**Hand-over: brick-compatible position servo**

I visited a brand that sells classroom robotics kits online. It needs a position servo that builds straight into LEGO bricks and Technic beams, for arms, cranes, barriers and steering. Volume is 200,000 a year. Most of its returns are servos that pupils have forced, or that arrived knocked about in the parcel.

**Work**
- 270° of travel for pulses of 600 to 2400 µs every 20 ms.
- Lift 125 g on a 40 mm beam (0.049 N m) for a few seconds, at 4.8 V and 1.45 W.
- Turn 60° unloaded in 0.15 s or less at 4.8 V.
- Free play at the output: 3° at most.
- Supply 3.3 to 6 V, from a three-pin header (0.64 mm pins at 2.54 mm).

**Fit**
- Footprint within 5 × 2 studs (40 × 16 mm) without the lead. Body within three bricks (28.8 mm), with the output above it. 15 g at most with lead.
- It presses onto studs, takes bricks pressed onto it, and accepts pins from its sides. Studs are Ø4.8 × 1.8 at 8 mm pitch. Pin holes are Ø4.8, 5.8 above a brick's underside, with a Ø6.2 × 0.8 counterbore.
- The output is a standard cross axle, 4.8 across with 1.8 arms, on the half-stud grid. It must drive a 4 mm beam.

**Abuse**
- Pupils hold the arm while it drives, or twist it by hand, also at the ends of travel. It must not break, and must still know its position.
- 30 N along the axle, both ways, as beams go on and off.
- A 1 m drop, and a 10 N pull on the lead.
- Dry classrooms. EN IEC 62115 for electric toys applies, including a blocked motor left switched on.

The maker is a small-mechanism firm with a tool room. It has moulding, die casting, stamping, turning, gear cutting, sintering, spring, heat-treatment, plating and board-assembly suppliers, and buys motors, sensors, fasteners and connectors from catalogues.

---

**What the axle has to bear**

The working load is 0.125 kg × 9.81 × 0.04 m = 0.049 N m. The unloaded speed must reach 60° / 0.15 s = 400°/s. The damage comes from hands: 10 N on the same beam is 0.4 N m, eight times the working load. A thumb adds 30 N along the axle.

**Filling three bricks**

Height is the tightest limit, so I budget it from the base up:

- stud recess 2.0 mm, floor 1.1
- gap 0.5, control board 0.8
- motor 12.0, gear deck 1.5 over the motor
- gears 9.8, roof of the boss 1.1

That makes 28.8 mm. The board lies flat, so that motor and sensor can solder straight into it. Upright along the motor's side it would have at most 2 mm, since the room is 12 mm wide and the motor 10.

A gear train in a row, with an axle for every wheel, needs 4.8 + 6 + 6 + 6 = 22.8 mm of centres, and the room is only 21.8 long. I fold the train onto two axes 6.0 mm apart: the output axis and one steel pin. The motor stands 4.8 mm beyond the pin. Its can must have flats 8 mm apart, since a round Ø10 can would leave under 0.4 mm of end wall beside its lower end.

**Holding on to bricks**

The gears need the roof, so it can't carry studs. Ears at the height of the second brick carry four studs above, four sockets below and the cross pin holes. The base is a 3 × 2 brick underside. The output axis lies 12 mm from one row of ear studs, 20 mm from the other and midway across, so it is on the half-stud grid.

The case could be two upright halves, but that would split the output bearing and the motor's seat. I stack three ABS pieces instead, parted at the brick lines. The middle one holds the deck: motor and sensor enter from below, gears from above. Its upper lips locate the top cover with 0.03 mm of play a side, which lines up both ends of the gear axes.

**A ratio between two limits**

The chosen brushed motor runs at 17,000 rpm at 4.8 V and stalls at 1.2 mN m and 0.7 A at 6 V. That is 1.85 mN m for each ampere over its idle 0.05 A. The speed target allows at most 17,000 / 66.7 rpm = 255:1. The power target allows about 0.30 A, or 0.46 mN m. At an assumed 85% a mesh (0.52 over four) the ratio must then be at least about 200:1. Meshes of 9:39, 10:50, 9:31 and 8:22 give 205:1.

Modules rise from 0.2 to 0.4 mm as the torque grows. A 25° pressure angle and outward profile shift thicken the roots of the small pinions.

Brass gears would take more abuse. The gears fill about 0.6 cm³, so brass adds some 4 g and takes the servo to 17 g. I mould the motor pinion, the clutch's wheel and pinion and the output gear in acetal, and the two quick idlers in nylon.

The pin is hardened stainless, Ø1. With 30 mN m on its pinion, the last mesh pushes it with about 21 N at 1.7 mm from its upper support on an 8.4 mm span. That is 28 N mm, or about 290 MPa, which is low for this steel, as it yields above 1,000 MPa when hardened.

**Letting go when a pupil holds the arm**

Without a clutch, the teeth take whatever the hand gives. A clutch in the output gear would have to slip at 0.07 N m. One mesh earlier it needs only 0.07 / (2.75 × 0.85) = 30 mN m, which a spring can hold inside a Ø9.7 wheel. The sensor stays on the output side, so a slip doesn't lose the position.

A steel bow presses two round eyes into recesses in the wheel. It must hold 21 mN m for the rated load and let go before the motor's 4.8 V stall, about 41 mN m with some 0.3 Ω allowed for the bridge and lead. I estimate 30 mN m, and 23 to 40 over the spread of friction and wear. Both ends come close to their limits, so the slip must be measured, new and worn, and the bow's form corrected to suit. The recesses and slots must be greased.

**Knowing the angle and ending the travel**

A 5 kΩ potentiometer sits under the deck on the output axis. Its shaft passes up through the second gear and keys into the output gear by a flat. Its track covers 300° and has no stop of its own, so a lug on the output gear meets a block in the top cover at ±140°. The lug lies opposite the pin at mid travel and never reaches the mesh.

With nylon gears 0.8 and 1.1 mm thick at the teeth, lug and block would overlap by only 0.54 mm and bear about 0.21 N m. That is enough for the motor, but a hand reaches it with 5 N on a 40 mm beam. I make these faces 0.6 and 0.8 mm and give the 0.5 mm to the stop. It then overlaps by 1.04 mm and bears about 0.21 × 1.04 / 0.54 = 0.40 N m.

**Play, and thumbs on the axle**

Gear bores are 0.04 mm over their shafts, the output journal 0.06, and backlash is 0.04 a mesh. Each gear stack floats 0.20 mm at nominal size, to leave room for nylon to swell. The tolerances of its faces can add up to more, so their heights must be tuned in the tool.

A push passes through the second gear's thrust ring into a tower on the deck: 30 N on 1.45 mm² is 21 MPa. A pull bears on the top cover over at least 6.3 mm², at most 5 MPa, and then on four screws.

**What moulding asks**

At 200,000 a year every plastic piece is injection moulded. The case pieces have walls of about 1.1 mm and 0.6° of draft, and slides form their panelled long faces. Pin gates on the gears sit in 0.3 mm wells, or on a face that stands clear, so that no pip rubs. Motor and potentiometer seats stand 0.05 mm clear and grip by crush ribs. The gear bores are held to -0.03/+0.035 mm, which needs ground core pins.

**Board, lead and blocked drive**

Motor tabs and potentiometer legs solder straight into the board, so the only wires are the lead's three. The lead leaves at the lower seam, where a ridge leaves 0.85 mm for a 1.1 mm ribbon. Ledges 0.15 mm under the board catch it in a drop. The controller cuts the drive back when the axle is blocked, and switches it off when a thermistor beside the motor reads hot.

**Putting it together**

1. Press the pin into the deck, then push the potentiometer and the motor with its pinion in from below.
2. Drop on the first gear, the second gear and the greased clutch set, then press the output gear onto the sensor's shaft.
3. Fit the top cover, solder the board with its lead, and close the bottom cover.
4. Drive four 1.2 × 20 screws from below into the top cover.

The same screws open it for service. Motor or sensor must be unsoldered first.

**Against the brief**

- Travel: met by the mechanism, 270° with stops 5° beyond each end. The response to the pulses is to be tested.
- Lift and power: not shown. Motor and board take (0.298 + 0.005) A × 4.8 V = 1.45 W by calculation, with no margin. To be tested, as it rests on 85% a mesh; if the draw is higher, the gear ratio must rise.
- Speed: 17,000 / 205 rpm gives 60° in 0.12 s by calculation, against 0.15 s. The start and the gears' drag have still to be added, and the turn timed.
- Free play: missed. I estimate 3 to 4°, the price of plain moulded bearings. Before release, the last mesh's bearings must be reamed to a closer fit, until the axle measures 3° or less. The axle's moulded journal varies too, so the reamed size has to be found by trial. Smaller moulded bores would seize, as the tightest have only 0.01 mm of play.
- Supply: to be tested at 3.3 V. The stall torque there is about 0.06 N m by calculation, so the load should still lift, slowly. Below about 3.7 V the motor stalls before the clutch slips. The plug fits the header.
- Size: met at nominal size, 40 × 16 mm and 28.8 high, 34.4 over the axle, with no gap left to neighbouring bricks. The case must be drawn smaller by its moulding tolerance, or some servos will exceed the limits.
- Mass: met, 12.8 g against 15 g.
- Brick and axle fit: met in size, apart from studs 0.08 mm over for grip, with 5.1 mm of cross for a 4 mm beam. The buyer has still to be asked about the larger studs. Grip is to be tested.
- Forcing within the travel: to be tested. A dry clutch can hold beyond the motor's stall and leave the last teeth to take the load. The spring also works close to its elastic limit. Its stress on the crests, and that in the last teeth with a dry clutch, must be worked out first.
- Forcing at the ends: to be tested. By calculation the stop bears about 0.40 N m, which only equals a hand's 10 N on a 40 mm beam and leaves no margin. The lug and the top cover's block must therefore be strengthened. Whether the thin nylon gears' teeth bear a stall, and the stop and the acetal cross the hand's 0.4 N m, is to be tested.
- 30 N on the axle, drop, lead pull and the toy standard: to be tested.

With every bearing's play taken up, the second mesh has little overlap left, and a few servos may run rough. Its contact ratio must be worked out with the bores at their limits, and its bearings reamed too if it falls below 1.

The model doesn't yet include the changes due before release: it still has the plain moulded bearings, the full-size case and the stop that bears 0.40 N m.

design.py (build123d, millimetres) builds the pieces and their assembly, and ends with product, the parts list, where each made piece names the folder of its shop programs. Its other words: bodies: what moves as one, the first standing still; joins: how the copies of a body hold; joints: a tree, each at 0 in the pose drawn; flexible: thin and springy; stops: copies that meet at the end of a range; couples: gears, screws, belts and cables; cables: drawn only; order: each copy with the way it comes from, and how far; show: about six seconds of the product at work; yearly: how many are made in a year; spec: the ratings, loads, sizes and flows of such a product; drives: what moves each axis; tools: tool points with their payload; tolerances: datums, sizes and fits that matter, by piece. Part 1 of 2:

FILE: design.py
"""Brick-compatible 270 degree servo: three case mouldings, four spur meshes with an overload clutch, motor, potentiometer and board."""

import math

from build123d import *


# ---- Standard faces: LEGO brick studs and tubes, Technic pin holes and cross axle
GRID, BRICK = 8.0, 9.6
STUD_D, STUD_H, STUD_BORE, STUD_BORE_DEEP = 4.8, 1.8, 3.2, 1.6
STUD_GRIP = 0.08  # studs are moulded this much over the 4.8 that a brick leaves for them
STUD_BORE_FLOOR = 2.9  # the bore tapers so that the stud's wall fills
TUBE_D, SKIRT = 6.5, 1.6
TUBE_SWELL = 0.1  # the tubes' walls are fuller between the four places where they grip studs
PIN_HOLE_D, PIN_HOLE_UP, COUNTERBORE_D, COUNTERBORE_DEEP = 4.8, 5.8, 6.2, 0.8
AXLE_D, AXLE_ARM, AXLE_L, AXLE_ROOT_R = 4.8, 1.8, 5.6, 0.4
RECESS_IN_BASE = 2.0
SOCKET_DEEP = 2.3

# ---- Case
BODY_L, BODY_W, OVERALL_L = 3 * GRID, 2 * GRID, 5 * GRID
LOW_SEAM, HIGH_SEAM, BOSS_TOP = BRICK, 2 * BRICK, 3 * BRICK
ROOF = 25.6
STUD_X = 2 * GRID
EAR_SLOT, EAR_SLOT_X = 1.6, 12.8
SLOT_PAD_L, SLOT_PAD_GAP = 2.4, 1.1  # a pad in the slot feeds the thin wall of each socket
PANEL_DEEP, RAIL, RIB_W, RIB_X, RIB_R = 0.9, 1.2, 1.0, GRID / 2, 0.35
RAMP_L, RAMP_R, SEAM_LINE, ROOF_STEP = 1.7, 2.2, 0.1, 0.1
EDGE_R, BASE_EDGE_R, EAR_EDGE_R = 0.4, 0.25, 0.2
BOSS_D, LOBE_D = 12.0, 6.5
LABEL_X, LABEL_L, LABEL_W, LABEL_DEEP = -8.0, 5.5, 14.0, 0.15
DIMPLE_AT, DIMPLE_R, DIMPLE_DEEP = (-2.8, -4.8), 2.0, 0.3
TICK_FROM, TICK_W, TICK_DEEP = 2.9, 0.3, 0.15
SKIRT_NOTCH = 4.2
DRAFT = 0.6
WALL, BOSS_WALL, DECK, INSIDE_R = 1.1, 1.0, 1.2, 0.25
LIP_H, LIP_W, TONGUE_W, LIP_PLAY, LEAD_IN = 0.6, 0.5, 0.45, 0.1, 0.3  # locating lips at both seams
REGISTER_PLAY = 0.03  # the upper lips line up the top cover's bearings with the deck's
LIP_L, LIP_END_L = 15.0, 7.6
DECK_TOP, DECK_L = 17.9, 20.0  # the gear deck is sunk below the upper seam
PANEL_Y = BODY_W / 2 - PANEL_DEEP
ROOM_L, ROOM_W = BODY_L - 2 * WALL, 2 * (PANEL_Y - WALL)
FLOOR, DECK_UNDER, CEILING, BOSS_CEILING = RECESS_IN_BASE + WALL, DECK_TOP - DECK, ROOF - WALL - LABEL_DEEP, BOSS_TOP - WALL

# ---- Case screws, thread-forming, from below
SCREW_X, SCREW_Y, WELL_D = 10.3, 6.3, 2.0  # walls round the wells thick enough to fill
SCREW_D, SCREW_PITCH, SCREW_L, SCREW_HEAD_D, SCREW_HEAD_H = 1.2, 0.25, 20.0, 1.8, 0.5
SCREW_SEAT, SCREW_CLEAR, PILOT_D, PILOT_DEEP, POST_D, TOP_POST_D = 2.4, 1.4, 1.0, 4.0, 3.5, 3.0
SCREW_PLACES = [(i * SCREW_X, j * SCREW_Y) for i in (-1, 1) for j in (-1, 1)]

# ---- Gear train, 205:1: (pinion teeth, wheel teeth, module, wheel's addendum in modules) from the motor outward
MESH_1, MESH_2, MESH_3, MESH_4 = (9, 39, 0.2, 1.2), (10, 50, 0.2, 1.2), (9, 31, 0.3, 1.1), (8, 22, 0.4, 1.2)
PRESSURE_ANGLE = 25  # at the clutch's slip the last mesh's roots carry 43 MPa, the others under 35
# Long teeth: contact ratios are 1.29 to 1.39, and 1.13 or more with every bearing's play taken up
SHIFT, PINION_ADDENDUM, TIP_CLEAR, ROOT_R = 0.4, 0.85, 0.2, 0.4  # in modules; the pinions are shifted out, the wheels in
BACKLASH = 0.04
MOTOR_CENTRES, PIN_CENTRES = ((pinion + wheel) * module / 2 for pinion, wheel, module, _ in (MESH_1, MESH_4))
OUTPUT_AT, PIN_Y = (GRID / 2, 0.0), 1.0
PIN_AT = (OUTPUT_AT[0] - math.sqrt(PIN_CENTRES**2 - PIN_Y**2), PIN_Y)
MOTOR_AT = (PIN_AT[0] - math.sqrt(MOTOR_CENTRES**2 - PIN_Y**2), 0.0)
RUN_PLAY, JOURNAL_PLAY, SOCKET_PLAY = 0.04, 0.06, 0.02  # bores over their shafts
BORE_BAND = (-0.03, 0.035)  # limits of the bores in the gears and the deck
FILM, END_PLAY = 0.02, 0.16  # grease under each gear, and the float over each stack
GEAR_BAND, COVER_BAND = 0.055, 0.065  # plus or minus, on each face of the gears and the top cover that sets this float
THRUST_R = 0.9  # where the thrust faces are gauged, from each axis
PASSING, ROOM = 0.25, 0.2  # between wheels that pass each other; round other parts
PRESS, BORE_LEAD_IN = 0.015, 0.1
SEAT_PLAY, CRUSH, CRUSH_R = 0.05, 0.08, 0.3  # a side: moulded seats stand clear and grip by crush ribs
PIN_D, PIN_L, PIN_Z, PIN_BOSS_D = 1.0, 11.2, 16.8, 2.4  # a blind hole at each end traps the pin
TOWER_D = 3.2  # carries gear 2, and through it a push on the shaft
MOTOR_PINION_Z, MOTOR_PINION_H, PINION_HUB_D, PINION_HUB_H = 17.1, 1.9, 3.0, 0.8
GEAR_1_FACE, GEAR_2_FACE, OUTPUT_FACE = 0.6, 0.8, 3.0  # the first two are thin, to leave height for the end stop
NECK_D, NECK_H = 2.1, 0.45  # gear 2 ends in a plain thrust ring, on which the output gear stands

# ---- Overload clutch
# The bow presses its two eyes into shallow recesses; greased, they hold the rated load and ride over the broad crests before the motor stalls.
CLUTCH_FLOOR, POCKET_D, RECESSES, RECESS_DEEP, RECESS_ANGLE, RECESS_R, CREST_R = 0.8, 6.9, 12, 0.25, 23, 0.8, 2.0
SLEEVE_D, SLEEVE_H = 2.7, 2.25  # the wheel's bearing on the pin reaches past the middle of its teeth
SPRING_T, SPRING_H, SPRING_PLAY = 0.35, 2.2, 0.05
SPRING_R, SPRING_BACK, HOLLOW_R = 3.25, 3.1, 0.5  # middle line of the fitted bow: its radius, its back's distance from the pin, the bend into each eye
EYE_R, EYE_CURL = 0.75, 175  # each end is a round eye, which the hub's slot holds at its widest so that it can't cock
LOBE_SPAN, SPRING_OPEN = 7.25, 5.5  # fitted width across the eyes; the bow is formed so many degrees more open, to 7.47
CLUTCH_HUB_D, CLUTCH_HUB_FLATS, SLOT_FROM, HUB_LIFT = 5.75, 5.2, 1.5, 0.4  # the hub's gate passes over the wheel's floor
EYE_D = 2 * EYE_R + SPRING_T
CLUTCH_H = CLUTCH_FLOOR + SPRING_H + SPRING_PLAY

# ---- Heights in the gear stack
GEAR_1_Z = DECK_TOP + ROOM
GEAR_2_Z = GEAR_1_Z + GEAR_1_FACE + PASSING
CLUTCH_Z = GEAR_2_Z + GEAR_2_FACE + PASSING
CLUTCH_HUB_Z = CLUTCH_Z + CLUTCH_FLOOR + HUB_LIFT
OUTPUT_Z = CLUTCH_Z + CLUTCH_H + PASSING
PIN_BOSS_Z = OUTPUT_Z + OUTPUT_FACE + END_PLAY + 2 * FILM
GEAR_1_H, GEAR_2_H, SHOULDER_H = CLUTCH_Z - FILM - GEAR_1_Z, OUTPUT_Z - FILM - GEAR_2_Z, BOSS_CEILING - END_PLAY - OUTPUT_Z
HUB_SEAT, CLUTCH_PINION_H = CLUTCH_Z + SLEEVE_H - CLUTCH_HUB_Z, PIN_BOSS_Z - END_PLAY - CLUTCH_HUB_Z

# ---- Output gear
OUTPUT_TURN = 0  # the cross stands square to the case at 1500 us
COLLAR_H, END_HOLE_D, END_HOLE_DEEP = 0.5, 1.2, 3.0
SHOULDER_D, HUB_D, CORING_D, CORING_DEEP = 5.8, 3.2, 5.2, 1.6
KEY_BORE_DEEP = 3.8  # the potentiometer's shaft never reaches the floor of the D bore
KEY_RIB_R, KEY_RIB_PITCH, KEY_RIB_L = 0.12, 0.6, 1.2  # short crush ribs take up the key's play and slip along the shaft at about 8 N

# ---- End stop: a lug on the gear meets a block in the top cover, 10 degrees before the wiper's track ends; it bears about 0.40 N m, over five times the clutch's slip
TRAVEL, OVERRUN = 270, 5
LUG_WAY = -math.degrees(math.asin(PIN_Y / PIN_CENTRES))  # opposite the pin, where the teeth never mesh
LUG_ANGLE = 2 * 360 / MESH_4[1]
STOP_ANGLE = 360 - TRAVEL - 2 * OVERRUN - LUG_ANGLE

# ---- Gate wells keep the pips of the gears' pin gates under their faces: (radius, degrees) of each
GATE_WELL_D, GATE_WELL_DEEP = 1.1, 0.3
GEAR_1_GATE, GEAR_2_GATE, CLUTCH_WHEEL_GATE, OUTPUT_GATE = (2.0, 0), (2.5, 0), (3.4, 105), (3.6, LUG_WAY)

# ---- Motor, flat can 8 x 10 x 12
MOTOR_D, MOTOR_FLATS, MOTOR_L, MOTOR_CAP_L, MOTOR_Z = 10.0, 8.0, 12.0, 1.5, 16.4
MOTOR_BOSS_D, MOTOR_BOSS_H, MOTOR_SHAFT_D, MOTOR_SHAFT_L, ROTOR_PLAY = 4.0, 0.6, 0.8, 2.8, 0.08
KNURL_D, KNURL_FROM, KNURL_L, KNURL_RIDGES = 0.85, 0.8, 0.55, 8  # a light knurl, all within the pinion's thick hub
TAB_Y, TAB_W, TAB_T, TAB_HOLE = 3.6, 0.9, 0.2, 1.1
MOTOR_SEAT_DEEP, MOTOR_RIB_ANGLES = 5.8, (60, 120, 240, 300)

# ---- Potentiometer
POT_D, POT_H, POT_END, POT_SHAFT_D, POT_SHAFT_FLAT, POT_SHAFT_IN = 9.2, 3.4, 5.8, 1.4, 1.1, 3.4
POT_BACK, WIPER_D, WIPER_H = 0.6, 6.4, 1.0  # the wiper's disc turns inside the closed body
WIPER_PLAY = 0.1  # each way, in all as much as the output gear floats between tower and top cover; beyond it the key's ribs slip
LEG_D, LEG_X, LEG_PITCH, LEG_HOLE = 0.6, 8.8, 2.5, 0.8
POT_RIB_W, POT_RIB_XS, POT_SEAT_DEEP = 1.1, (4.4, 7.2), 2.8

# ---- Board
BOARD_L, BOARD_W, BOARD_T, BOARD_CORNER, BOARD_BOSS_HOLE = 20.8, 11.4, 0.8, 2.3, 4.2
BOARD_Z = MOTOR_Z - MOTOR_L - BOARD_T
LEAD_OUT = 0.3  # tabs and legs below the board
LEDGE_W, LEDGE_L, LEDGE_XS, LEDGE_PLAY = 1.0, 1.3, (-6.6, 0.0, 6.6), 0.15  # the board hangs on its solder joints; ledges catch it in a knock
WIRE_PAD_PITCH, WIRE_PAD_Y, WIRE_HOLE = 1.7, 2.9, 0.7
TAB_PLACES = [(MOTOR_AT[0], j * TAB_Y) for j in (1, -1)]
LEG_PLACES = [(LEG_X, j * LEG_PITCH) for j in (-1, 0, 1)]
WIRE_PLACES = [(i * WIRE_PAD_PITCH, WIRE_PAD_Y) for i in (-1, 0, 1)]

# ---- Lead, and its plug for a three-way header of 0.64 pins at 2.54
WIRE_D = 1.1
EXIT_W, EXIT_H, PINCH = 3.5, WIRE_D, 0.25  # a ridge in the exit pinches the ribbon against the middle case
PLUG_L, PLUG_W, PLUG_H, PLUG_PITCH = 14.0, 7.9, 2.6, 2.54
CONTACT_W, CONTACT_L, CONTACT_T, CONTACT_FROM = 1.6, 11.0, 0.2, 1.0
PLUG_AT = Location((33, -6, PLUG_H / 2))
# Middle of the ribbon outside the case: x, y, z and its bank in degrees
LEAD_WAY = [(0, 10, 9.1, 0), (2, 15, 10.5, -10), (6.5, 18, 14, -20), (11, 19.5, 16.5, -20), (15.4, 20, 17.5, -15), (18.6, 20.2, 17.8, -10), (22.2, 20.4, 18.7, 0),
            (26, 20.6, 20.2, 15), (29.6, 21, 21.2, 5), (33.4, 21.5, 21.8, -10), (37.2, 22, 22.2, -15), (46, 26, 22, -20), (57, 32, 19, -15), (70, 33, 14, -15),
            (81, 25, 9, -15), (84, 12, 5, -15), (79, 0, 2.5, -10), (68, -5.5, 1.5, 0), (56, -6, 1.3, 0)]

BOTTOM = (Align.CENTER, Align.CENTER, Align.MIN)
TOP = (Align.CENTER, Align.CENTER, Align.MAX)


def lean(height):
    """How far a drafted wall moves over this height."""
    return height * math.tan(math.radians(DRAFT))


def level(z):
    return Plane.XY.offset(z)


def polar(radius, degrees):
    return radius * math.cos(math.radians(degrees)), radius * math.sin(math.radians(degrees))


def sector(inner, outer, way, angle):
    """Part of a ring, so many degrees wide about this direction."""
    with BuildSketch() as part:
        with BuildLine():
            arcs = [CenterArc((0, 0), radius, way - angle / 2, angle) for radius in (inner, outer)]
            for end in (0, 1):
                Line(arcs[0] @ end, arcs[1] @ end)
        make_face()
    return part.sketch


def wheel_tip(mesh):
    return mesh[2] * (mesh[1] / 2 + mesh[3] - SHIFT)


# ---------------------------------------------------------------- Case
def case_block(length, seam, far):
    """A block of the case's width whose ends lean in from the seam."""
    half, narrow = length / 2, length / 2 - lean(abs(far - seam))
    with BuildPart() as block:
        with BuildSketch(Plane.XZ):
            with BuildLine():
                Polyline((-half, seam), (half, seam), (narrow, far), (-narrow, far), close=True)
            make_face()
        extrude(amount=BODY_W / 2, both=True)
    return block.part


def room(seam, far, post):
    """The inside of a case part, drafted from its seam, between the four screw posts."""
    deep, mouth = abs(far - seam), Plane((0, 0, seam), z_dir=(0, 0, far - seam), x_dir=(1, 0, 0))
    with BuildPart() as inside:
        with BuildSketch(mouth):
            Rectangle(ROOM_L, ROOM_W)
        extrude(amount=deep, taper=DRAFT)
        with Locations(mouth), Locations(*SCREW_PLACES):
            Cone(post / 2, post / 2 + lean(deep), deep, align=BOTTOM, mode=Mode.SUBTRACT)
        fillet(inside.edges().filter_by(lambda e: abs(e.center().Z - seam) > 0.01), INSIDE_R)
    return inside.part


def panels(low, high):
    """The sunk field of both long faces, which ramps up onto the corner posts."""
    # The rear field mirrors the front one
    edge, face = BODY_L / 2 - RAIL, BODY_W / 2
    with BuildPart() as fields:
        with BuildSketch(level(low)):
            with BuildLine():
                Line((RAMP_L - edge, PANEL_Y), (edge - RAMP_L, PANEL_Y))
                RadiusArc((edge - RAMP_L, PANEL_Y), (edge, face), RAMP_R)
                Polyline((edge, face), (edge, face + 1), (-edge, face + 1), (-edge, face))
                RadiusArc((-edge, face), (RAMP_L - edge, PANEL_Y), RAMP_R)
            make_face()
            mirror(about=Plane.XZ)
        extrude(amount=high - low)
    return fields.part


def ribs(seam, rail):
    """Two upright ribs on each long face, from a rail to the seam, where they are rounded off."""
    with BuildPart() as rib:
        with Locations((RIB_X, BODY_W / 2 - PANEL_DEEP / 2, (seam + rail) / 2)):
            Box(RIB_W, PANEL_DEEP, abs(rail - seam))
        crest = rib.faces().sort_by(Axis.Y)[-1].edges()
        fillet(crest.filter_by(lambda e: abs(e.center().Z - rail) > 0.01), RIB_R)
        mirror(about=Plane.YZ)
        mirror(about=Plane.XZ)
    return rib.part


def seam_lines(z, align):
    """The fine groove that shows a seam across the sunk field of both long faces."""
    with BuildPart() as lines:
        with Locations((0, 0, z)), GridLocations(0, 2 * PANEL_Y, 1, 2):
            Box(BODY_L - 2 * (RAIL + RAMP_L), 2 * SEAM_LINE, SEAM_LINE, align=align)
    return lines.part


def lips(inner, outer):
    """Four straight strips along the walls, between these distances outside the room."""
    with BuildSketch() as strips:
        with GridLocations(0, ROOM_W + inner + outer, 1, 2):
            Rectangle(LIP_L + 2 * max(outer, 0), outer - inner)
        with GridLocations(ROOM_L + inner + outer, 0, 2, 1):
            Rectangle(outer - inner, LIP_END_L + max(outer, 0))
    return strips.sketch


def lip_crests(part, z):
    """The outer top edges of four lips."""
    top = part.edges().filter_by(GeomType.LINE).filter_by_position(Axis.Z, z - 0.01, z + 0.01)
    along, across = top.filter_by(Axis.X).group_by(Axis.Y), top.filter_by(Axis.Y).group_by(Axis.X)
    return along[0] + along[-1] + across[0] + across[-1]


def boss_outline(inset):
    """The round boss over the output gear with its lobe over the gear pin."""
    with BuildSketch() as outline:
        with Locations(Location(OUTPUT_AT, 180)):
            Circle(BOSS_D / 2 - inset)
        with Locations(PIN_AT):
            Circle(LOBE_D / 2 - inset)
        fillet(outline.vertices().filter_by_position(Axis.X, PIN_AT[0], OUTPUT_AT[0]), EAR_EDGE_R)
    return outline.sketch


def crush_rib(length):
    """A round rib that hangs from z = 0 and ends in a lead-in cone."""
    with BuildPart() as rib:
        Cylinder(CRUSH_R, length - 2 * CRUSH_R, align=TOP)
        with Locations((0, 0, -length)):
            Cone(CRUSH_R / 4, CRUSH_R, 2 * CRUSH_R, align=BOTTOM)
    return rib.part


def motor_outline(more):
    with BuildSketch() as outline:
        Circle(MOTOR_D / 2 + more)
        Rectangle(MOTOR_FLATS + 2 * more, 2 * MOTOR_D, mode=Mode.INTERSECT)
    return outline.sketch


def make_top_cover():
    with BuildPart() as cover:
        add(case_block(BODY_L, HIGH_SEAM, ROOF - EDGE_R))
        fillet(cover.edges().filter_by(lambda e: HIGH_SEAM + 0.01 < e.center().Z < ROOF - RAIL), EDGE_R)
        # The roof's rounded edge stands back from the walls by a fine step
        with BuildSketch(level(ROOF - EDGE_R)):
            RectangleRounded(BODY_L - 2 * (lean(ROOF - EDGE_R - HIGH_SEAM) + ROOF_STEP), BODY_W - 2 * ROOF_STEP, EDGE_R)
        extrude(amount=EDGE_R)
        fillet(cover.edges().group_by(Axis.Z)[-1], EDGE_R - ROOF_STEP)
        add(panels(HIGH_SEAM, ROOF - RAIL), mode=Mode.SUBTRACT)
        add(seam_lines(HIGH_SEAM, BOTTOM), mode=Mode.SUBTRACT)
        add(ribs(HIGH_SEAM, ROOF - RAIL))
        extrude(level(ROOF) * boss_outline(0), amount=BOSS_TOP - ROOF, taper=DRAFT)
        fillet(cover.faces().sort_by(Axis.Z)[-1].edges(), EDGE_R)
        # Name panel, gate dimple and the three index ticks
        with Locations((LABEL_X, 0, ROOF)):
            Box(LABEL_L, LABEL_W, LABEL_DEEP, align=TOP, mode=Mode.SUBTRACT)
        with Locations((*DIMPLE_AT, ROOF + DIMPLE_R - DIMPLE_DEEP)):
            Sphere(DIMPLE_R, rotation=(90, 0, 0), mode=Mode.SUBTRACT)
        with Locations((*OUTPUT_AT, BOSS_TOP)), PolarLocations(TICK_FROM, 3, -90, 270):
            Box(BOSS_D / 2, TICK_W, TICK_DEEP, align=(Align.MIN, Align.CENTER, Align.MAX), mode=Mode.SUBTRACT)
        # Gear room with a scoop for the clutch wheel, the end stop and the socket for the pin's tip
        add(room(HIGH_SEAM, CEILING, TOP_POST_D), mode=Mode.SUBTRACT)
        extrude(level(CEILING) * boss_outline(BOSS_WALL), amount=BOSS_CEILING - CEILING, taper=DRAFT, mode=Mode.SUBTRACT)
        with Locations((*PIN_AT, HIGH_SEAM)):
            sweep_r = wheel_tip(MESH_3) + ROOM
            Cone(sweep_r + lean(CEILING - HIGH_SEAM), sweep_r, CEILING - HIGH_SEAM, align=BOTTOM, mode=Mode.SUBTRACT)
        with BuildSketch(level(PIN_BOSS_Z)):
            with Locations(OUTPUT_AT):
                add(sector(SHOULDER_D / 2 + 2 * JOURNAL_PLAY, (BOSS_D - BOSS_WALL) / 2, LUG_WAY + 180, STOP_ANGLE))
            with Locations(PIN_AT):
                Circle(PIN_BOSS_D / 2)
        extrude(amount=BOSS_CEILING - PIN_BOSS_Z)
        with Locations(Plane((*PIN_AT, PIN_BOSS_Z), z_dir=(0, 0, -1))):
            CounterSinkHole((PIN_D + SOCKET_PLAY) / 2, PIN_D / 2 + 1.5 * BORE_LEAD_IN, PIN_Z + PIN_L + END_PLAY - PIN_BOSS_Z, 90)
        # Output bearing and the screws' pilot holes
        with Locations(Plane((*OUTPUT_AT, BOSS_CEILING), z_dir=(0, 0, -1))):
            CounterSinkHole((AXLE_D + JOURNAL_PLAY) / 2, (AXLE_D + JOURNAL_PLAY) / 2 + BORE_LEAD_IN, WALL, 90)
        with Locations(*[Plane((x, y, HIGH_SEAM), z_dir=(0, 0, -1)) for x, y in SCREW_PLACES]):
            CounterSinkHole(PILOT_D / 2, SCREW_CLEAR / 2, PILOT_DEEP, 90)
    return cover.part


def make_middle_case():
    motor_wall = OUTPUT_AT[0] - POT_D / 2 - ROOM
    with BuildPart() as case:
        add(case_block(OVERALL_L, LOW_SEAM, HIGH_SEAM))
        fillet(case.edges().filter_by(lambda e: abs(e.center().Z - (LOW_SEAM + HIGH_SEAM) / 2) < 0.01), EAR_EDGE_R)
        add(panels(LOW_SEAM, HIGH_SEAM - RAIL), mode=Mode.SUBTRACT)
        add(ribs(LOW_SEAM, HIGH_SEAM - RAIL))
        # Four ears, each with a hollow stud, a square socket and a counterbored pin hole
        with BuildSketch(level(HIGH_SEAM)):
            with GridLocations(2 * EAR_SLOT_X + GRID, 0, 2, 1):
                Rectangle(GRID + lean(BRICK), EAR_SLOT + lean(BRICK))
        extrude(amount=-BRICK, taper=DRAFT, mode=Mode.SUBTRACT)
        with Locations((0, 0, LOW_SEAM)), GridLocations(2 * STUD_X, SLOT_PAD_GAP + WALL, 2, 2):
            Box(SLOT_PAD_L, WALL, SOCKET_DEEP, align=BOTTOM)
        with Locations((0, 0, HIGH_SEAM)), GridLocations(2 * STUD_X, GRID, 2, 2):
            Cylinder((STUD_D + STUD_GRIP) / 2, STUD_H, align=BOTTOM)
            with Locations((0, 0, STUD_H)):
                Cone(STUD_BORE_FLOOR / 2, STUD_BORE / 2, STUD_BORE_DEEP, align=TOP, mode=Mode.SUBTRACT)
        fillet(case.edges().group_by(Axis.Z)[-1], EAR_EDGE_R / 2)
        with Locations((0, 0, LOW_SEAM)), GridLocations(2 * STUD_X, GRID, 2, 2):
            Box(STUD_D, STUD_D, SOCKET_DEEP, align=BOTTOM, mode=Mode.SUBTRACT)
        with Locations(*[Plane((i * STUD_X, j * BODY_W / 2, LOW_SEAM + PIN_HOLE_UP), z_dir=(0, j, 0)) for i in (-1, 1) for j in (-1, 1)]):
            CounterBoreHole(PIN_HOLE_D / 2, COUNTERBORE_D / 2, COUNTERBORE_DEEP, BODY_W / 2)
        fillet(case.edges().filter_by(GeomType.CIRCLE).filter_by(lambda e: abs(e.radius - COUNTERBORE_D / 2) < 0.01 and abs(e.arc_center.Y) > BODY_W / 2 - 0.01), EAR_EDGE_R)
        fillet(case.edges().filter_by(GeomType.CIRCLE).filter_by(lambda e: abs(e.radius - PIN_HOLE_D / 2) < 0.01 and abs(e.arc_center.Y) > PANEL_Y), EAR_EDGE_R)
        # Room under the deck, with the rebate for the bottom cover's tongue
        add(room(LOW_SEAM, DECK_UNDER, POST_D), mode=Mode.SUBTRACT)
        extrude(level(LOW_SEAM) * lips(-LIP_W, TONGUE_W + LIP_PLAY), amount=LIP_H + 1.5 * LIP_PLAY, mode=Mode.SUBTRACT)
        # Motor seat
        with BuildSketch(Plane.XZ):
            low = MOTOR_Z - MOTOR_SEAT_DEEP
            Polygon((-ROOM_L / 2, low), (motor_wall - 2 * LEAD_IN, low), (motor_wall, DECK_UNDER - POT_SEAT_DEEP + LEAD_IN), (motor_wall, DECK_UNDER), (-ROOM_L / 2, DECK_UNDER), align=None)
        extrude(amount=ROOM_W / 2, both=True)
        bore = [(0, SEAT_PLAY), (MOTOR_SEAT_DEEP - 2 * LEAD_IN, SEAT_PLAY + lean(MOTOR_SEAT_DEEP)), (MOTOR_SEAT_DEEP, ROOM)]
        loft([Pos(*MOTOR_AT, MOTOR_Z - deep) * motor_outline(more) for deep, more in bore], ruled=True, mode=Mode.SUBTRACT)
        with Locations((*MOTOR_AT, MOTOR_Z)), Locations(*[polar(MOTOR_D / 2 - CRUSH + CRUSH_R, angle) for angle in MOTOR_RIB_ANGLES]):
            add(crush_rib(MOTOR_SEAT_DEEP - LEAD_IN))
        with Locations(Plane((*MOTOR_AT, MOTOR_Z), z_dir=(0, 0, -1))):
            CounterSinkHole((MOTOR_BOSS_D + SEAT_PLAY) / 2, MOTOR_BOSS_D / 2 + 2 * BORE_LEAD_IN, HIGH_SEAM - MOTOR_Z, 90)
        with BuildSketch(Plane((0, 0, MOTOR_Z), x_dir=(1, 0, 0), z_dir=(0, 0, -1))):
            relief = MOTOR_AT[0] + MOTOR_FLATS / 2 - LEAD_IN
            Polygon((relief, ROOM_W / 2 - lean(BRICK)), (relief, MOTOR_D / 2), (motor_wall, MOTOR_D / 2 + relief - motor_wall), (motor_wall, ROOM_W / 2 - lean(BRICK)), align=None)
            mirror(about=Plane.XZ)
        extrude(amount=MOTOR_SEAT_DEEP, taper=-DRAFT, mode=Mode.SUBTRACT)
        # Six blocks hold the potentiometer by crush ribs
        grips = [(x, side * POT_D / 2, side * 90, (ROOM_W - POT_D) / 2) for x in POT_RIB_XS for side in (-1, 1)]
        grips += [(OUTPUT_AT[0] + POT_END, 0, 0, WALL), (OUTPUT_AT[0] - POT_D / 2, 0, 180, WALL)]
        for x, y, outward, reach in grips:
            with Locations(Location((x, y, DECK_UNDER), (0, 0, outward))):
                with Locations((SEAT_PLAY, 0, 0)):
                    Box(reach, POT_RIB_W, POT_SEAT_DEEP, align=(Align.MIN, Align.CENTER, Align.MAX))
                with Locations((CRUSH_R - CRUSH, 0, 0)):
                    add(crush_rib(POT_SEAT_DEEP))
        # Gear deck: lips for the top cover, the pin's seat and the tower round the potentiometer's shaft
        with BuildSketch(level(DECK_TOP)):
            SlotOverall(DECK_L, ROOM_W - 2 * (LIP_W + LIP_PLAY))
        extrude(amount=HIGH_SEAM - DECK_TOP, mode=Mode.SUBTRACT)
        extrude(level(HIGH_SEAM) * lips(-LIP_W - REGISTER_PLAY, -REGISTER_PLAY), amount=LIP_H)
        chamfer(lip_crests(case.part, HIGH_SEAM + LIP_H), 2 * BORE_LEAD_IN)
        with Locations((*PIN_AT, DECK_TOP)):
            Cylinder(PIN_BOSS_D / 2, GEAR_1_Z - FILM - DECK_TOP, align=BOTTOM)
        with Locations((*PIN_AT, GEAR_1_Z - FILM)):
            CounterSinkHole((PIN_D - PRESS) / 2, PIN_D / 2 + BORE_LEAD_IN, GEAR_1_Z - FILM - PIN_Z, 90)
        with Locations((*OUTPUT_AT, DECK_TOP)):
            Cylinder(TOWER_D / 2, GEAR_2_Z - FILM - DECK_TOP, align=BOTTOM)
        with Locations(Plane((*OUTPUT_AT, DECK_UNDER), z_dir=(0, 0, -1))):
            CounterSinkHole((POT_SHAFT_D + RUN_PLAY) / 2, POT_SHAFT_D / 2 + LEAD_IN, GEAR_2_Z - DECK_UNDER, 90)
        with Locations((0, 0, LOW_SEAM)), Locations(*SCREW_PLACES):
            Cone(SCREW_CLEAR / 2 + lean(BRICK), SCREW_CLEAR / 2, BRICK, align=BOTTOM, mode=Mode.SUBTRACT)
    return case.part


def make_bottom_cover():
    with BuildPart() as cover:
        add(case_block(BODY_L, LOW_SEAM, 0))
        fillet(cover.edges().filter_by(lambda e: e.center().Z < LOW_SEAM - 0.01), BASE_EDGE_R)
        add(panels(RAIL, LOW_SEAM), mode=Mode.SUBTRACT)
        add(seam_lines(LOW_SEAM, TOP), mode=Mode.SUBTRACT)
        add(ribs(LOW_SEAM, RAIL))
        # Underside of a 2 x 3 brick: skirt, two tubes and the notch at the rear
        Box(BODY_L - 2 * SKIRT, BODY_W - 2 * SKIRT, RECESS_IN_BASE, align=BOTTOM, mode=Mode.SUBTRACT)
        with BuildSketch():
            with Locations((GRID / 2, 0)):
                Circle(TUBE_D / 2 + TUBE_SWELL)
                Rectangle(TUBE_D, TUBE_D, rotation=45, mode=Mode.INTERSECT)
                Circle(STUD_D / 2, mode=Mode.SUBTRACT)
            mirror(about=Plane.YZ)
        extrude(amount=RECESS_IN_BASE)
        with Locations((0, BODY_W / 2, 0)):
            Box(SKIRT_NOTCH, 2 * SKIRT, RECESS_IN_BASE, align=BOTTOM, mode=Mode.SUBTRACT)
        # Room for the board, its ledges, the tongue at the seam and the lead's exit
        add(room(LOW_SEAM, FLOOR, POST_D), mode=Mode.SUBTRACT)
        with Locations(*[(x, j * (ROOM_W - LEDGE_L) / 2, FLOOR) for x in LEDGE_XS for j in (-1, 1)]):
            Box(LEDGE_W, LEDGE_L, BOARD_Z - LEDGE_PLAY - FLOOR, align=BOTTOM)
        extrude(level(LOW_SEAM) * lips(0, TONGUE_W), amount=LIP_H)
        chamfer(lip_crests(cover.part, LOW_SEAM + LIP_H), BORE_LEAD_IN)
        with Locations((0, PANEL_Y, LOW_SEAM - EXIT_H)):
            Box(EXIT_W, 3 * WALL, EXIT_H + LIP_H, align=BOTTOM, mode=Mode.SUBTRACT)
        with Locations((0, PANEL_Y - SEAM_LINE - CRUSH_R, LOW_SEAM - EXIT_H + PINCH - CRUSH_R)):
            Cylinder(CRUSH_R, EXIT_W, rotation=(0, 90, 0))
        # Wells for the screw heads
        with Locations(*SCREW_PLACES):
            Cylinder(WELL_D / 2, SCREW_SEAT, align=BOTTOM, mode=Mode.SUBTRACT)
            with Locations((0, 0, SCREW_SEAT)):
                Cone(SCREW_CLEAR / 2, SCREW_CLEAR / 2 + lean(LOW_SEAM - SCREW_SEAT), LOW_SEAM - SCREW_SEAT, align=BOTTOM, mode=Mode.SUBTRACT)
    return cover.part


# ---------------------------------------------------------------- Gears
def involute(teeth, module, shift, addendum, dedendum):
    """Outline of a spur gear with round roots and one tooth on +x."""
    pressure = math.radians(PRESSURE_ANGLE)
    pitch = module * teeth / 2
    base, tip, root = pitch * math.cos(pressure), pitch + module * (addendum + shift), pitch - module * (dedendum - shift)

    def half_tooth(radius):
        roll = math.acos(min(1, base / radius))
        at_pitch = (math.pi / 2 + 2 * shift * math.tan(pressure) - BACKLASH / module / 2) / teeth
        return math.degrees(at_pitch + math.tan(pressure) - pressure - math.tan(roll) + roll)

    foot = max(base, root + ROOT_R * module)
    with BuildSketch() as gear:
        with BuildLine():
            for middle in (k * 360 / teeth for k in range(teeth)):
                for side in (-1, 1):
                    ThreePointArc(*[polar(r, middle + side * half_tooth(r)) for r in (foot, (foot + tip) / 2, tip)])
                CenterArc((0, 0), tip, middle - half_tooth(tip), 2 * half_tooth(tip))
                ThreePointArc(polar(foot, middle + half_tooth(foot)), polar(root, middle + 180 / teeth), polar(foot, middle + 360 / teeth - half_tooth(foot)))
        make_face()
    return gear.sketch


def pinion_outline(mesh):
    return involute(mesh[0], mesh[2], SHIFT, PINION_ADDENDUM, mesh[3] + TIP_CLEAR)


def wheel_outline(mesh):
    return involute(mesh[1], mesh[2], -SHIFT, mesh[3], PINION_ADDENDUM + TIP_CLEAR)


def flatted_shaft(more):
    """The D end of the potentiometer's shaft, larger all round by more."""
    with BuildSketch() as outline:
        Circle(POT_SHAFT_D / 2 + more)
        with Locations((POT_SHAFT_FLAT - POT_SHAFT_D / 2 + more, 0)):
            Rectangle(POT_SHAFT_D, POT_SHAFT_D, align=(Align.MIN, Align.CENTER), mode=Mode.SUBTRACT)
    return outline.sketch


UNDERSIDE = Plane((0, 0, 0), z_dir=(0, 0, -1))


def gate_well(gate):
    with BuildPart() as well:
        with Locations(polar(*gate)):
            Cylinder(GATE_WELL_D / 2, GATE_WELL_DEEP, align=BOTTOM)
    return well.part


def make_motor_pinion():
    with BuildPart() as pinion:
        Cylinder(PINION_HUB_D / 2, PINION_HUB_H, align=BOTTOM)
        extrude(level(PINION_HUB_H) * pinion_outline(MESH_1), amount=MOTOR_PINION_H - PINION_HUB_H, dir=(0, 0, 1))
        with Locations(UNDERSIDE):
            CounterSinkHole((MOTOR_SHAFT_D - PRESS) / 2, MOTOR_SHAFT_D / 2 + BORE_LEAD_IN, MOTOR_PINION_H, 90)
    return pinion.part


def compound_gear(driven, driving, face, height, shaft, gate):
    with BuildPart() as gear:
        extrude(wheel_outline(driven), amount=face, dir=(0, 0, 1))
        extrude(level(face) * pinion_outline(driving), amount=height - face, dir=(0, 0, 1))
        with Locations(UNDERSIDE):
            CounterSinkHole((shaft + RUN_PLAY) / 2, shaft / 2 + 1.5 * BORE_LEAD_IN, height, 90)
        add(gate_well(gate), mode=Mode.SUBTRACT)
    return gear.part


def make_gear_1():
    return compound_gear(MESH_1, MESH_2, GEAR_1_FACE, GEAR_1_H, PIN_D, GEAR_1_GATE)


def make_gear_2():
    toothed = GEAR_2_H - NECK_H
    with BuildPart() as gear:
        add(compound_gear(MESH_2, MESH_3, GEAR_2_FACE, toothed, POT_SHAFT_D, GEAR_2_GATE))
        with BuildSketch(level(toothed)):
            Circle(NECK_D / 2)
            Circle((POT_SHAFT_D + RUN_PLAY) / 2, mode=Mode.SUBTRACT)
        extrude(amount=NECK_H)
    return gear.part


def make_clutch_wheel():
    """It turns on the pin by a long sleeve, and drives the pinion only through the spring's eyes."""
    pitch = 360 / RECESSES
    recess = [(POCKET_D / 2, -RECESS_ANGLE / 2), (POCKET_D / 2 + RECESS_DEEP, 0), (POCKET_D / 2, RECESS_ANGLE / 2)]
    with BuildPart() as wheel:
        extrude(wheel_outline(MESH_3), amount=CLUTCH_H, dir=(0, 0, 1))
        with BuildSketch(level(CLUTCH_FLOOR)) as pocket:
            Polygon(*[polar(radius, k * pitch + angle) for k in range(RECESSES) for radius, angle in recess], align=None)
            fillet(pocket.vertices().filter_by(lambda v: math.hypot(v.X, v.Y) < POCKET_D / 2 + 0.01), CREST_R)
            fillet(pocket.vertices().filter_by(lambda v: math.hypot(v.X, v.Y) > POCKET_D / 2 + RECESS_DEEP - 0.01), RECESS_R)
        extrude(amount=CLUTCH_H, mode=Mode.SUBTRACT)
        with Locations((0, 0, CLUTCH_H)):
            Cone(POCKET_D / 2 - BORE_LEAD_IN, POCKET_D / 2 + BORE_LEAD_IN, 2 * BORE_LEAD_IN, align=TOP, mode=Mode.SUBTRACT)
        Cylinder(SLEEVE_D / 2, SLEEVE_H, align=BOTTOM)
        chamfer(wheel.edges().filter_by_position(Axis.Z, SLEEVE_H - 0.01, SLEEVE_H + 0.01).filter_by(GeomType.CIRCLE), BORE_LEAD_IN)
        with Locations(UNDERSIDE):
            CounterSinkHole((PIN_D + RUN_PLAY) / 2, PIN_D / 2 + BORE_LEAD_IN, SLEEVE_H, 90)
        add(gate_well(CLUTCH_WHEEL_GATE), mode=Mode.SUBTRACT)
    return wheel.part


def spring_bends():
    """Half of the bow from its back to its tail: (radius, degrees to the left) of bow, hollow, nose and curl."""
    eye = Vector((LOBE_SPAN - EYE_D) / 2, SPRING_R - SPRING_BACK)  # seen from the bow's centre
    hollow = SPRING_R + HOLLOW_R
    apart = math.acos((hollow**2 + eye.length**2 - (HOLLOW_R + EYE_R) ** 2) / (2 * hollow * eye.length))
    bow_end = math.degrees(math.atan2(eye.Y, eye.X) + apart)
    x, y = polar(hollow, bow_end)
    nose_start = math.degrees(math.atan2(y - eye.Y, x - eye.X))
    return [(SPRING_R, bow_end - 90), (HOLLOW_R, nose_start - bow_end), (EYE_R, -90 - nose_start), (EYE_R, -EYE_CURL)]


def spring_half():
    """The middle line of that half."""
    at, heading = Vector(0, SPRING_BACK), Vector(1, 0)
    with BuildLine() as half:
        for radius, angle in spring_bends():
            bend = JernArc(at, heading, radius, angle)
            at, heading = bend @ 1, bend % 1
    return half.wire(), at, heading


def make_clutch_spring():
    """A bow of spring strip, drawn as fitted; closing it draws both eyes out of their recesses."""
    with BuildPart() as spring:
        with BuildSketch():
            trace(spring_half()[0], SPRING_T)
            mirror(about=Plane.YZ)
        extrude(amount=SPRING_H, dir=(0, 0, 1))
    return spring.part


def make_clutch_pinion():
    """The hub straddles the wheel's sleeve and stands on its end; the teeth above the hub's slots keep the spring down."""
    hub, seat = CLUTCH_Z + CLUTCH_H - CLUTCH_HUB_Z, HUB_SEAT
    height, slot = CLUTCH_PINION_H, EYE_D + RUN_PLAY
    with BuildPart() as pinion:
        with BuildSketch():
            Circle(CLUTCH_HUB_D / 2)
            Rectangle(CLUTCH_HUB_D + ROOM, CLUTCH_HUB_FLATS, mode=Mode.INTERSECT)
            with PolarLocations(SLOT_FROM + CLUTCH_HUB_D / 2, 2):
                RectangleRounded(CLUTCH_HUB_D, slot, EYE_R, mode=Mode.SUBTRACT)
        extrude(amount=hub)
        with BuildSketch():
            Rectangle(CLUTCH_HUB_D, slot)
            Circle(SLEEVE_D / 2 + SEAT_PLAY)
        extrude(amount=seat, mode=Mode.SUBTRACT)
        chamfer(pinion.edges().group_by(Axis.Z)[0].filter_by(lambda e: abs(e.center().Y) < SLEEVE_D / 2 + ROOM), BORE_LEAD_IN)
        extrude(level(hub) * pinion_outline(MESH_4), amount=height - hub, dir=(0, 0, 1))
        with Locations(Plane((0, 0, seat), z_dir=(0, 0, -1))):
            CounterSinkHole((PIN_D + RUN_PLAY) / 2, PIN_D / 2 + 1.5 * BORE_LEAD_IN, height, 90)
    return pinion.part


def make_output_gear():
    shoulder, collar, end = SHOULDER_H, BOSS_TOP + COLLAR_H - OUTPUT_Z, BOSS_TOP + AXLE_L - OUTPUT_Z
    with BuildPart() as gear:
        # Technic cross axle on a round journal
        with BuildSketch(level(collar)) as cross:
            Rectangle(2 * AXLE_D, AXLE_ARM)
            Rectangle(AXLE_ARM, 2 * AXLE_D)
            fillet(cross.vertices().filter_by(lambda v: math.hypot(v.X, v.Y) < AXLE_ARM), AXLE_ROOT_R)
        extrude(amount=end - collar)
        with BuildSketch(Plane.XZ) as barrel:
            Rectangle(AXLE_D / 2, end, align=(Align.MIN, Align.MIN))
            fillet(barrel.vertices().group_by(Axis.Y)[-1].sort_by(Axis.X)[-1], 1.5 * AXLE_ROOT_R)
        revolve(axis=Axis.Z, mode=Mode.INTERSECT)
        Cylinder(AXLE_D / 2, collar, align=BOTTOM)
        with Locations((0, 0, end)):
            Hole(END_HOLE_D / 2, END_HOLE_DEEP)
        # Wheel, thrust shoulder and the stop lug, which rises from two filled tooth gaps
        extrude(Rot(0, 0, LUG_WAY) * wheel_outline(MESH_4), amount=OUTPUT_FACE, dir=(0, 0, 1))
        Cylinder(SHOULDER_D / 2, shoulder, align=BOTTOM)
        extrude(sector(CORING_D / 2, wheel_tip(MESH_4), LUG_WAY, LUG_ANGLE), amount=shoulder, dir=(0, 0, 1))
        # Cored underside, and the D bore with four short crush ribs at its far end
        with BuildSketch():
            Circle(CORING_D / 2)
            Circle(HUB_D / 2, mode=Mode.SUBTRACT)
        extrude(amount=CORING_DEEP, mode=Mode.SUBTRACT)
        add(gate_well(OUTPUT_GATE), mode=Mode.SUBTRACT)
        extrude(flatted_shaft(SEAT_PLAY / 2), amount=KEY_BORE_DEEP, dir=(0, 0, 1), mode=Mode.SUBTRACT)
        with BuildSketch(level(KEY_BORE_DEEP)):
            with Locations((POT_SHAFT_FLAT - POT_SHAFT_D / 2 - CRUSH + KEY_RIB_R, 0)), GridLocations(0, KEY_RIB_PITCH, 1, 2):
                Circle(KEY_RIB_R)
            with PolarLocations(POT_SHAFT_D / 2 - CRUSH + KEY_RIB_R, 2, 120, 240):
                Circle(KEY_RIB_R)
        extrude(amount=-KEY_RIB_L)
        Cone(POT_SHAFT_D / 2 + BORE_LEAD_IN, POT_SHAFT_D / 2 - 4 * BORE_LEAD_IN, 10 * BORE_LEAD_IN, align=BOTTOM, mode=Mode.SUBTRACT)
    return gear.part


def make_gear_pin():
    with BuildPart() as pin:
        Cylinder(PIN_D / 2, PIN_L, align=BOTTOM)
        chamfer(pin.edges().filter_by(GeomType.CIRCLE), BORE_LEAD_IN)
    return pin.part


# ---------------------------------------------------------------- Electrics
def make_board():
    with BuildPart() as board:
        with BuildSketch() as outline:
            Rectangle(BOARD_L, BOARD_W)
            chamfer(outline.vertices(), BOARD_CORNER)
            for places, hole in (([MOTOR_AT], BOARD_BOSS_HOLE), (TAB_PLACES, TAB_HOLE), (LEG_PLACES, LEG_HOLE), (WIRE_PLACES, WIRE_HOLE)):
                with Locations(*places):
                    Circle(hole / 2, mode=Mode.SUBTRACT)
        extrude(amount=BOARD_T)
    return board.part


def make_motor_can():
    """The front face lies on z = 0."""
    with BuildPart() as can:
        extrude(motor_outline(0), amount=MOTOR_L - MOTOR_CAP_L, dir=(0, 0, -1))
        fillet(can.edges().group_by(Axis.Z)[-1], LEAD_IN)
        Cylinder(MOTOR_BOSS_D / 2, MOTOR_BOSS_H, align=BOTTOM)
        with Locations((0, 0, MOTOR_BOSS_H)):
            Hole((MOTOR_SHAFT_D + RUN_PLAY) / 2, MOTOR_L)
    return can.part


def make_motor_end_cap():
    """Brush holder with the rear bearing and the two solder tabs."""
    with BuildPart() as cap:
        extrude(level(-MOTOR_L) * motor_outline(0), amount=MOTOR_CAP_L, dir=(0, 0, 1))
        with Locations((0, 0, -MOTOR_L)):
            Cylinder(MOTOR_BOSS_D / 2, MOTOR_BOSS_H, align=TOP)
            with GridLocations(0, 2 * TAB_Y, 1, 2):
                Box(TAB_W, TAB_T, BOARD_T + LEAD_OUT, align=TOP)
    return cap.part


def make_motor_rotor():
    with BuildPart() as rotor:
        with Locations((0, 0, MOTOR_SHAFT_L)):
            Cylinder(MOTOR_SHAFT_D / 2, MOTOR_SHAFT_L + MOTOR_L - MOTOR_CAP_L - ROTOR_PLAY, align=TOP)
        chamfer(rotor.edges().sort_by(Axis.Z)[-1], BORE_LEAD_IN)
        with Locations((0, 0, KNURL_FROM)), PolarLocations(KNURL_D / 2 - BORE_LEAD_IN, KNURL_RIDGES):
            Cylinder(BORE_LEAD_IN, KNURL_L, align=BOTTOM)
    return rotor.part


def make_potentiometer():
    """The face that bears on the deck lies on z = 0."""
    with BuildPart() as body:
        with BuildSketch() as outline:
            Circle(POT_D / 2)
            Rectangle(POT_END, POT_D, align=(Align.MIN, Align.CENTER))
            chamfer(outline.vertices().group_by(Axis.X)[-1], WALL)
        extrude(amount=-POT_H)
        chamfer(body.edges().group_by(Axis.Z)[-1], LEAD_IN)
        Hole((POT_SHAFT_D + WIPER_PLAY) / 2, POT_H)
        with Locations((0, 0, POT_BACK - POT_H - WIPER_PLAY)):
            Cylinder(WIPER_D / 2 + WIPER_PLAY, WIPER_H + 2 * WIPER_PLAY, align=BOTTOM, mode=Mode.SUBTRACT)
    return body.part


def make_potentiometer_shaft():
    key = OUTPUT_Z - DECK_UNDER
    with BuildPart() as shaft:
        with Locations((0, 0, -POT_H)):
            Cylinder(POT_SHAFT_D / 2, POT_H + key, align=BOTTOM)
            with Locations((0, 0, POT_BACK)):
                Cylinder(WIPER_D / 2, WIPER_H, align=BOTTOM)
        extrude(level(key) * flatted_shaft(0), amount=POT_SHAFT_IN, dir=(0, 0, 1))
        chamfer(shaft.edges().group_by(Axis.Z)[-1], BORE_LEAD_IN)
    return shaft.part


def make_potentiometer_leg():
    with BuildPart() as leg:
        Cylinder(LEG_D / 2, DECK_UNDER - POT_H - BOARD_Z + LEAD_OUT, align=TOP)
    return leg.part


def make_case_screw():
    with BuildPart() as screw:
        Cylinder(SCREW_HEAD_D / 2, SCREW_HEAD_H, align=BOTTOM)
        fillet(screw.edges().sort_by(Axis.Z)[-1], SCREW_PITCH)
        Cylinder(SCREW_D / 2, SCREW_L, align=TOP)
        chamfer(screw.edges().sort_by(Axis.Z)[0], SCREW_PITCH)
        with Locations((0, 0, SCREW_HEAD_H)), PolarLocations(0, 2, 45, 180):
            Box(SCREW_D, SCREW_PITCH, LEAD_IN, align=TOP, mode=Mode.SUBTRACT)
    return screw.part

def make_plug_housing():
    """The mating face lies on x = 0 and the lead enters from +x."""
    with BuildPart() as housing:
        Box(PLUG_L, PLUG_W, PLUG_H, align=(Align.MIN, Align.CENTER, Align.CENTER))
        chamfer(housing.edges().filter_by(Axis.X).group_by(Axis.Z)[0], EDGE_R)
        ahead = (Align.MIN, Align.CENTER, Align.CENTER)
        with GridLocations(0, PLUG_PITCH, 1, 3):
            Box(CONTACT_FROM, WALL, WALL, align=ahead, mode=Mode.SUBTRACT)
            with Locations((CONTACT_FROM, 0, 0)):
                Box(PLUG_L, CONTACT_W, CONTACT_W, align=ahead, mode=Mode.SUBTRACT)
            # A window and a latch over each contact
            with Locations((PLUG_L / 3, 0, PLUG_H / 2)):
                Box(CONTACT_W, CONTACT_W, PLUG_H, align=ahead, mode=Mode.SUBTRACT)
                with GridLocations(0, CONTACT_W - CONTACT_T, 1, 2):
                    Box(PLUG_L / 3, CONTACT_T, PLUG_H, align=ahead, mode=Mode.SUBTRACT)
    return housing.part


def make_plug_contact():
    with BuildPart() as contact:
        with BuildSketch(Plane.YZ.offset(CONTACT_FROM)):
            Rectangle(CONTACT_W, CONTACT_W)
            Rectangle(CONTACT_W - 2 * CONTACT_T, CONTACT_W - 2 * CONTACT_T, mode=Mode.SUBTRACT)
        extrude(amount=CONTACT_L)
    return contact.part


# ---------------------------------------------------------------- Assembly
def pinion_turn(mesh, wheel_at, wheel_turn, pinion_at):
    """The angle at which a pinion's teeth lie in the gaps of its wheel."""
    way = math.degrees(math.atan2(pinion_at[1] - wheel_at[1], pinion_at[0] - wheel_at[0]))
    return (way + 180 + 180 / mesh[0] - (wheel_turn - way) * mesh[1] / mesh[0]) % (360 / mesh[0])


def place(at, z, turn=0):
    return Location((*at, z), (0, 0, turn))


CLUTCH_TURN = pinion_turn(MESH_4, OUTPUT_AT, OUTPUT_TURN + LUG_WAY, PIN_AT)
GEAR_2_TURN = pinion_turn(MESH_3, PIN_AT, CLUTCH_TURN, OUTPUT_AT)
GEAR_1_TURN = pinion_turn(MESH_2, OUTPUT_AT, GEAR_2_TURN, PIN_AT)
MOTOR_TURN = pinion_turn(MESH_1, PIN_AT, GEAR_1_TURN, MOTOR_AT)


def core_way(side):
    """Points and directions along one core of the ribbon (side -1, 0 or 1), from its hole in the board to its contact."""
    exit_z = LOW_SEAM - EXIT_H / 2
    back = (PLUG_AT * Location((1, 0, 0))).position - PLUG_AT.position
    crimp, mouth = ((PLUG_AT * Location((x, side * PLUG_PITCH, 0))).position for x in (CONTACT_FROM + CONTACT_L, PLUG_L + WALL))
    way = [(Vector(*WIRE_PLACES[side + 1], BOARD_Z + BOARD_T), Vector(0, 0, 1)), (Vector(side * WIRE_D, PANEL_Y - WALL / 2, exit_z), Vector(0, 1, 0))]
    middles = [Vector(0, PANEL_Y, exit_z), *(Vector(row[:3]) for row in LEAD_WAY), mouth]
    for before, here, after, row in zip(middles, middles[1:], middles[2:], LEAD_WAY):
        heading = ((here - before).normalized() + (after - here).normalized()).normalized()
        across = heading.cross(Vector(0, 0, 1)).normalized().rotate(Axis((0, 0, 0), heading), -row[3])
        way.append((here + across * side * WIRE_D, heading))
    way += [(mouth, -back), (crimp, -back)]
    return [["case", [round(v, 2) for v in point], [round(v, 2) for v in heading]] for point, heading in way]


if __name__ == "__main__":
    screw, leg, contact = make_case_screw(), make_potentiometer_leg(), make_plug_contact()
    assembly = Compound(children=[
        Location() * make_middle_case(),  # Middle case-1
        Location() * make_top_cover(),  # Top cover-1
        Location() * make_bottom_cover(),  # Bottom cover-1
        *[Location((x, y, SCREW_SEAT), (180, 0, 0)) * screw for x, y in SCREW_PLACES],  # Case screw
        place(PIN_AT, PIN_Z) * make_gear_pin(),  # Gear pin-1
        place(MOTOR_AT, MOTOR_PINION_Z, MOTOR_TURN) * make_motor_pinion(),  # Motor pinion-1
        place(PIN_AT, GEAR_1_Z, GEAR_1_TURN) * make_gear_1(),  # First gear-1
        place(OUTPUT_AT, GEAR_2_Z, GEAR_2_TURN) * make_gear_2(),  # Second gear-1
        place(PIN_AT, CLUTCH_Z, CLUTCH_TURN) * make_clutch_wheel(),  # Clutch wheel-1
        place(PIN_AT, CLUTCH_Z + CLUTCH_FLOOR, CLUTCH_TURN) * make_clutch_spring(),  # Clutch spring-1
        place(PIN_AT, CLUTCH_HUB_Z, CLUTCH_TURN) * make_clutch_pinion(),  # Clutch pinion-1
        place(OUTPUT_AT, OUTPUT_Z, OUTPUT_TURN) * make_output_gear(),  # Output gear-1
        place(MOTOR_AT, MOTOR_Z) * make_motor_can(),  # Motor can-1
        place(MOTOR_AT, MOTOR_Z) * make_motor_end_cap(),  # Motor end cap-1
        place(MOTOR_AT, MOTOR_Z) * make_motor_rotor(),  # Motor rotor-1
        place(OUTPUT_AT, DECK_UNDER) * make_potentiometer(),  # Potentiometer-1
        place(OUTPUT_AT, DECK_UNDER, OUTPUT_TURN) * make_potentiometer_shaft(),  # Potentiometer shaft-1
        *[place(at, DECK_UNDER - POT_H) * leg for at in LEG_PLACES],  # Potentiometer leg
        place((0, 0), BOARD_Z) * make_board(),  # Control board-1
        PLUG_AT * make_plug_housing(),  # Plug housing-1
        *[PLUG_AT * Location((0, side * PLUG_PITCH, 0)) * contact for side in (-1, 0, 1)],  # Plug contact
    ])

GREY, WHITE = "#b9bdbd plastic", "#f2f1ea plastic"
MOTOR = "brushed DC motor M10, flat can 8 x 10 x 12, knurled shaft 0.8, 4.8 V 17000 rpm, stall 0.7 A and 1.2 mN m at 6 V"
POTENTIOMETER = "rotary position sensor, potentiometer 5k linear, 300 deg track, no end stop, D shaft 1.4"
PLUG = "servo plug, JR type, 3 ways at 2.54, crimped on a 28 AWG lead, 6 V 2 A"
UP, DOWN = [0, 0, 1], [0, 0, -1]


def copies(name, count):
    return [f"{name}-{k + 1}" for k in range(count)]


def hinge(name, at, z):
    return {"name": name, "type": "hinge", "on": "case", "moves": name, "at": [*at, z], "axis": UP}


def couple(follows, drive, mesh, pinion, wheel):
    return {"follows": follows, "drive": drive, "ratio": -mesh[1] / mesh[0], "between": [pinion, wheel]}


def close_bore(at, z):
    """A bore of the gear train, which a ground core pin holds closer than the rest of its moulding."""
    return {"at": [*at, z], "size": list(BORE_BAND)}


def thrust_face(at, z, band, radius=THRUST_R):
    """A face that sets a gear stack's float, which is tuned in the tool."""
    return {"at": [at[0] + radius, at[1], z], "place": band}


GEAR_BORE = close_bore((0, 0), MOTOR_PINION_H - LEAD_IN)
SHOULDER_R, SEAM_AT = (AXLE_D + SHOULDER_D) / 4, (0, PANEL_Y - WALL / 2)
STACKED = {"First gear": (0, GEAR_1_H), "Second gear": (0, GEAR_2_H), "Clutch wheel": (0, SLEEVE_H), "Clutch pinion": (HUB_SEAT, CLUTCH_PINION_H)}

product = {
    "name": "Brick-compatible 270 degree servo",
    "yearly": 200000,
    "pieces": {
        "Middle case": {"folder": "middle_case", "material": "ABS", "finish": GREY},
        "Top cover": {"folder": "top_cover", "material": "ABS", "finish": GREY},
        "Bottom cover": {"folder": "bottom_cover", "material": "ABS", "finish": GREY},
        "Gear pin": {"folder": "gear_pin", "material": "stainless steel 420", "finish": "stainless steel"},
        "Motor pinion": {"folder": "motor_pinion", "material": "acetal (POM)", "finish": WHITE},
        "First gear": {"folder": "first_gear", "material": "PA6", "finish": WHITE},
        "Second gear": {"folder": "second_gear", "material": "PA6", "finish": WHITE},
        "Clutch wheel": {"folder": "clutch_wheel", "material": "acetal (POM)", "finish": WHITE},
        "Clutch spring": {"folder": "clutch_spring", "material": "spring steel", "finish": "blackened steel", "flexible": True},
        "Clutch pinion": {"folder": "clutch_pinion", "material": "acetal (POM)", "finish": WHITE},
        "Output gear": {"folder": "output_gear", "material": "acetal (POM)", "finish": WHITE},
        "Control board": {"folder": "control_board", "material": "FR4", "finish": "green plastic"},
        "Case screw": {"bought": "thread-forming micro screw 1.2 x 20, pan head 1.8, cross recess PH000", "material": "steel", "finish": "nickel", "grams": 0.16,
                       "threads": [{"male": True, "d": SCREW_D, "pitch": -SCREW_PITCH, "from": [0, 0, 5 - SCREW_L], "to": [0, 0, -SCREW_L]}]},
        "Motor can": {"bought": MOTOR, "material": "steel, nickel plated", "finish": "nickel", "grams": 3.0},
        "Motor end cap": {"bought": MOTOR, "material": "PA6", "finish": "black plastic", "grams": 0.15},
        "Motor rotor": {"bought": MOTOR, "material": "steel", "finish": "steel", "grams": 0.055},
        "Potentiometer": {"bought": POTENTIOMETER, "material": "PBT", "finish": "#3aa655 plastic", "grams": 0.4},
        "Potentiometer shaft": {"bought": POTENTIOMETER, "material": "steel", "finish": "steel", "grams": 0.25},
        "Potentiometer leg": {"bought": POTENTIOMETER, "material": "brass, tinned", "finish": "tin", "grams": 0.03},
        "Plug housing": {"bought": PLUG, "material": "PA6", "finish": "black plastic", "grams": 0.25},
        "Plug contact": {"bought": PLUG, "material": "phosphor bronze, tinned", "finish": "tin", "grams": 0.07},
    },
    "bodies": {
        "case": ["Middle case-1"],
        "output": ["Output gear-1", "Potentiometer shaft-1"],
        "clutch": ["Clutch pinion-1", "Clutch spring-1", "Clutch wheel-1"],  # in overload the wheel jumps on by 30 degrees at a time
        "second gear": ["Second gear-1"],
        "first gear": ["First gear-1"],
        "rotor": ["Motor rotor-1", "Motor pinion-1"],
    },
    "joins": [
        ["Gear pin-1", "Middle case-1", "press"],  # a light fit; the top cover traps it
        ["Motor can-1", "Middle case-1", "press"],  # on crush ribs; the flats take the torque
        ["Potentiometer-1", "Middle case-1", "press"],  # on crush ribs
        ["Motor pinion-1", "Motor rotor-1", "press"],  # on the knurl
        ["Output gear-1", "Potentiometer shaft-1", "press"],  # on four short crush ribs; the flat takes the torque
        *[[lead, "Control board-1", "solder"] for lead in ["Motor end cap-1"] + copies("Potentiometer leg", 3)],
    ],
    "joints": [
        {**hinge("output", OUTPUT_AT, BOSS_TOP), "range": [-TRAVEL / 2 - OUTPUT_TURN, TRAVEL / 2 - OUTPUT_TURN]},
        hinge("clutch", PIN_AT, CLUTCH_Z),
        hinge("second gear", OUTPUT_AT, GEAR_2_Z),  # it runs on the potentiometer's shaft, which itself turns with the output
        hinge("first gear", PIN_AT, GEAR_1_Z),
        hinge("rotor", MOTOR_AT, MOTOR_Z),
    ],
    "stops": [{"joint": "output", "at": way * (TRAVEL / 2 + OVERRUN) - OUTPUT_TURN, "between": ["Output gear-1", "Top cover-1"]} for way in (-1, 1)],
    "couples": [
        couple("clutch", "output", MESH_4, "Clutch pinion-1", "Output gear-1"),
        couple("second gear", "clutch", MESH_3, "Second gear-1", "Clutch wheel-1"),
        couple("first gear", "second gear", MESH_2, "First gear-1", "Second gear-1"),
        couple("rotor", "first gear", MESH_1, "Motor pinion-1", "First gear-1"),
    ],
    # The motor gives 1.85 mN m for each ampere over its idle 0.05 A; x 205 x 0.85 for each mesh = 0.198 N m at the axle. At 4.8 V the rated load takes
    # 0.30 A, the clutch lets go at 0.072 N m and 0.42 A, and stall would be 0.097 N m. Under 3.7 V the motor stalls first, and U1 cuts it back.
    # Unloaded, 17000 rpm / 205 = 60 degrees in 0.12 s.
    "drives": [{"joint": "output", "by": ["Motor can-1", "Motor rotor-1"], "rated": 0.049, "peak": 0.072, "speed": 497, "brake": False}],
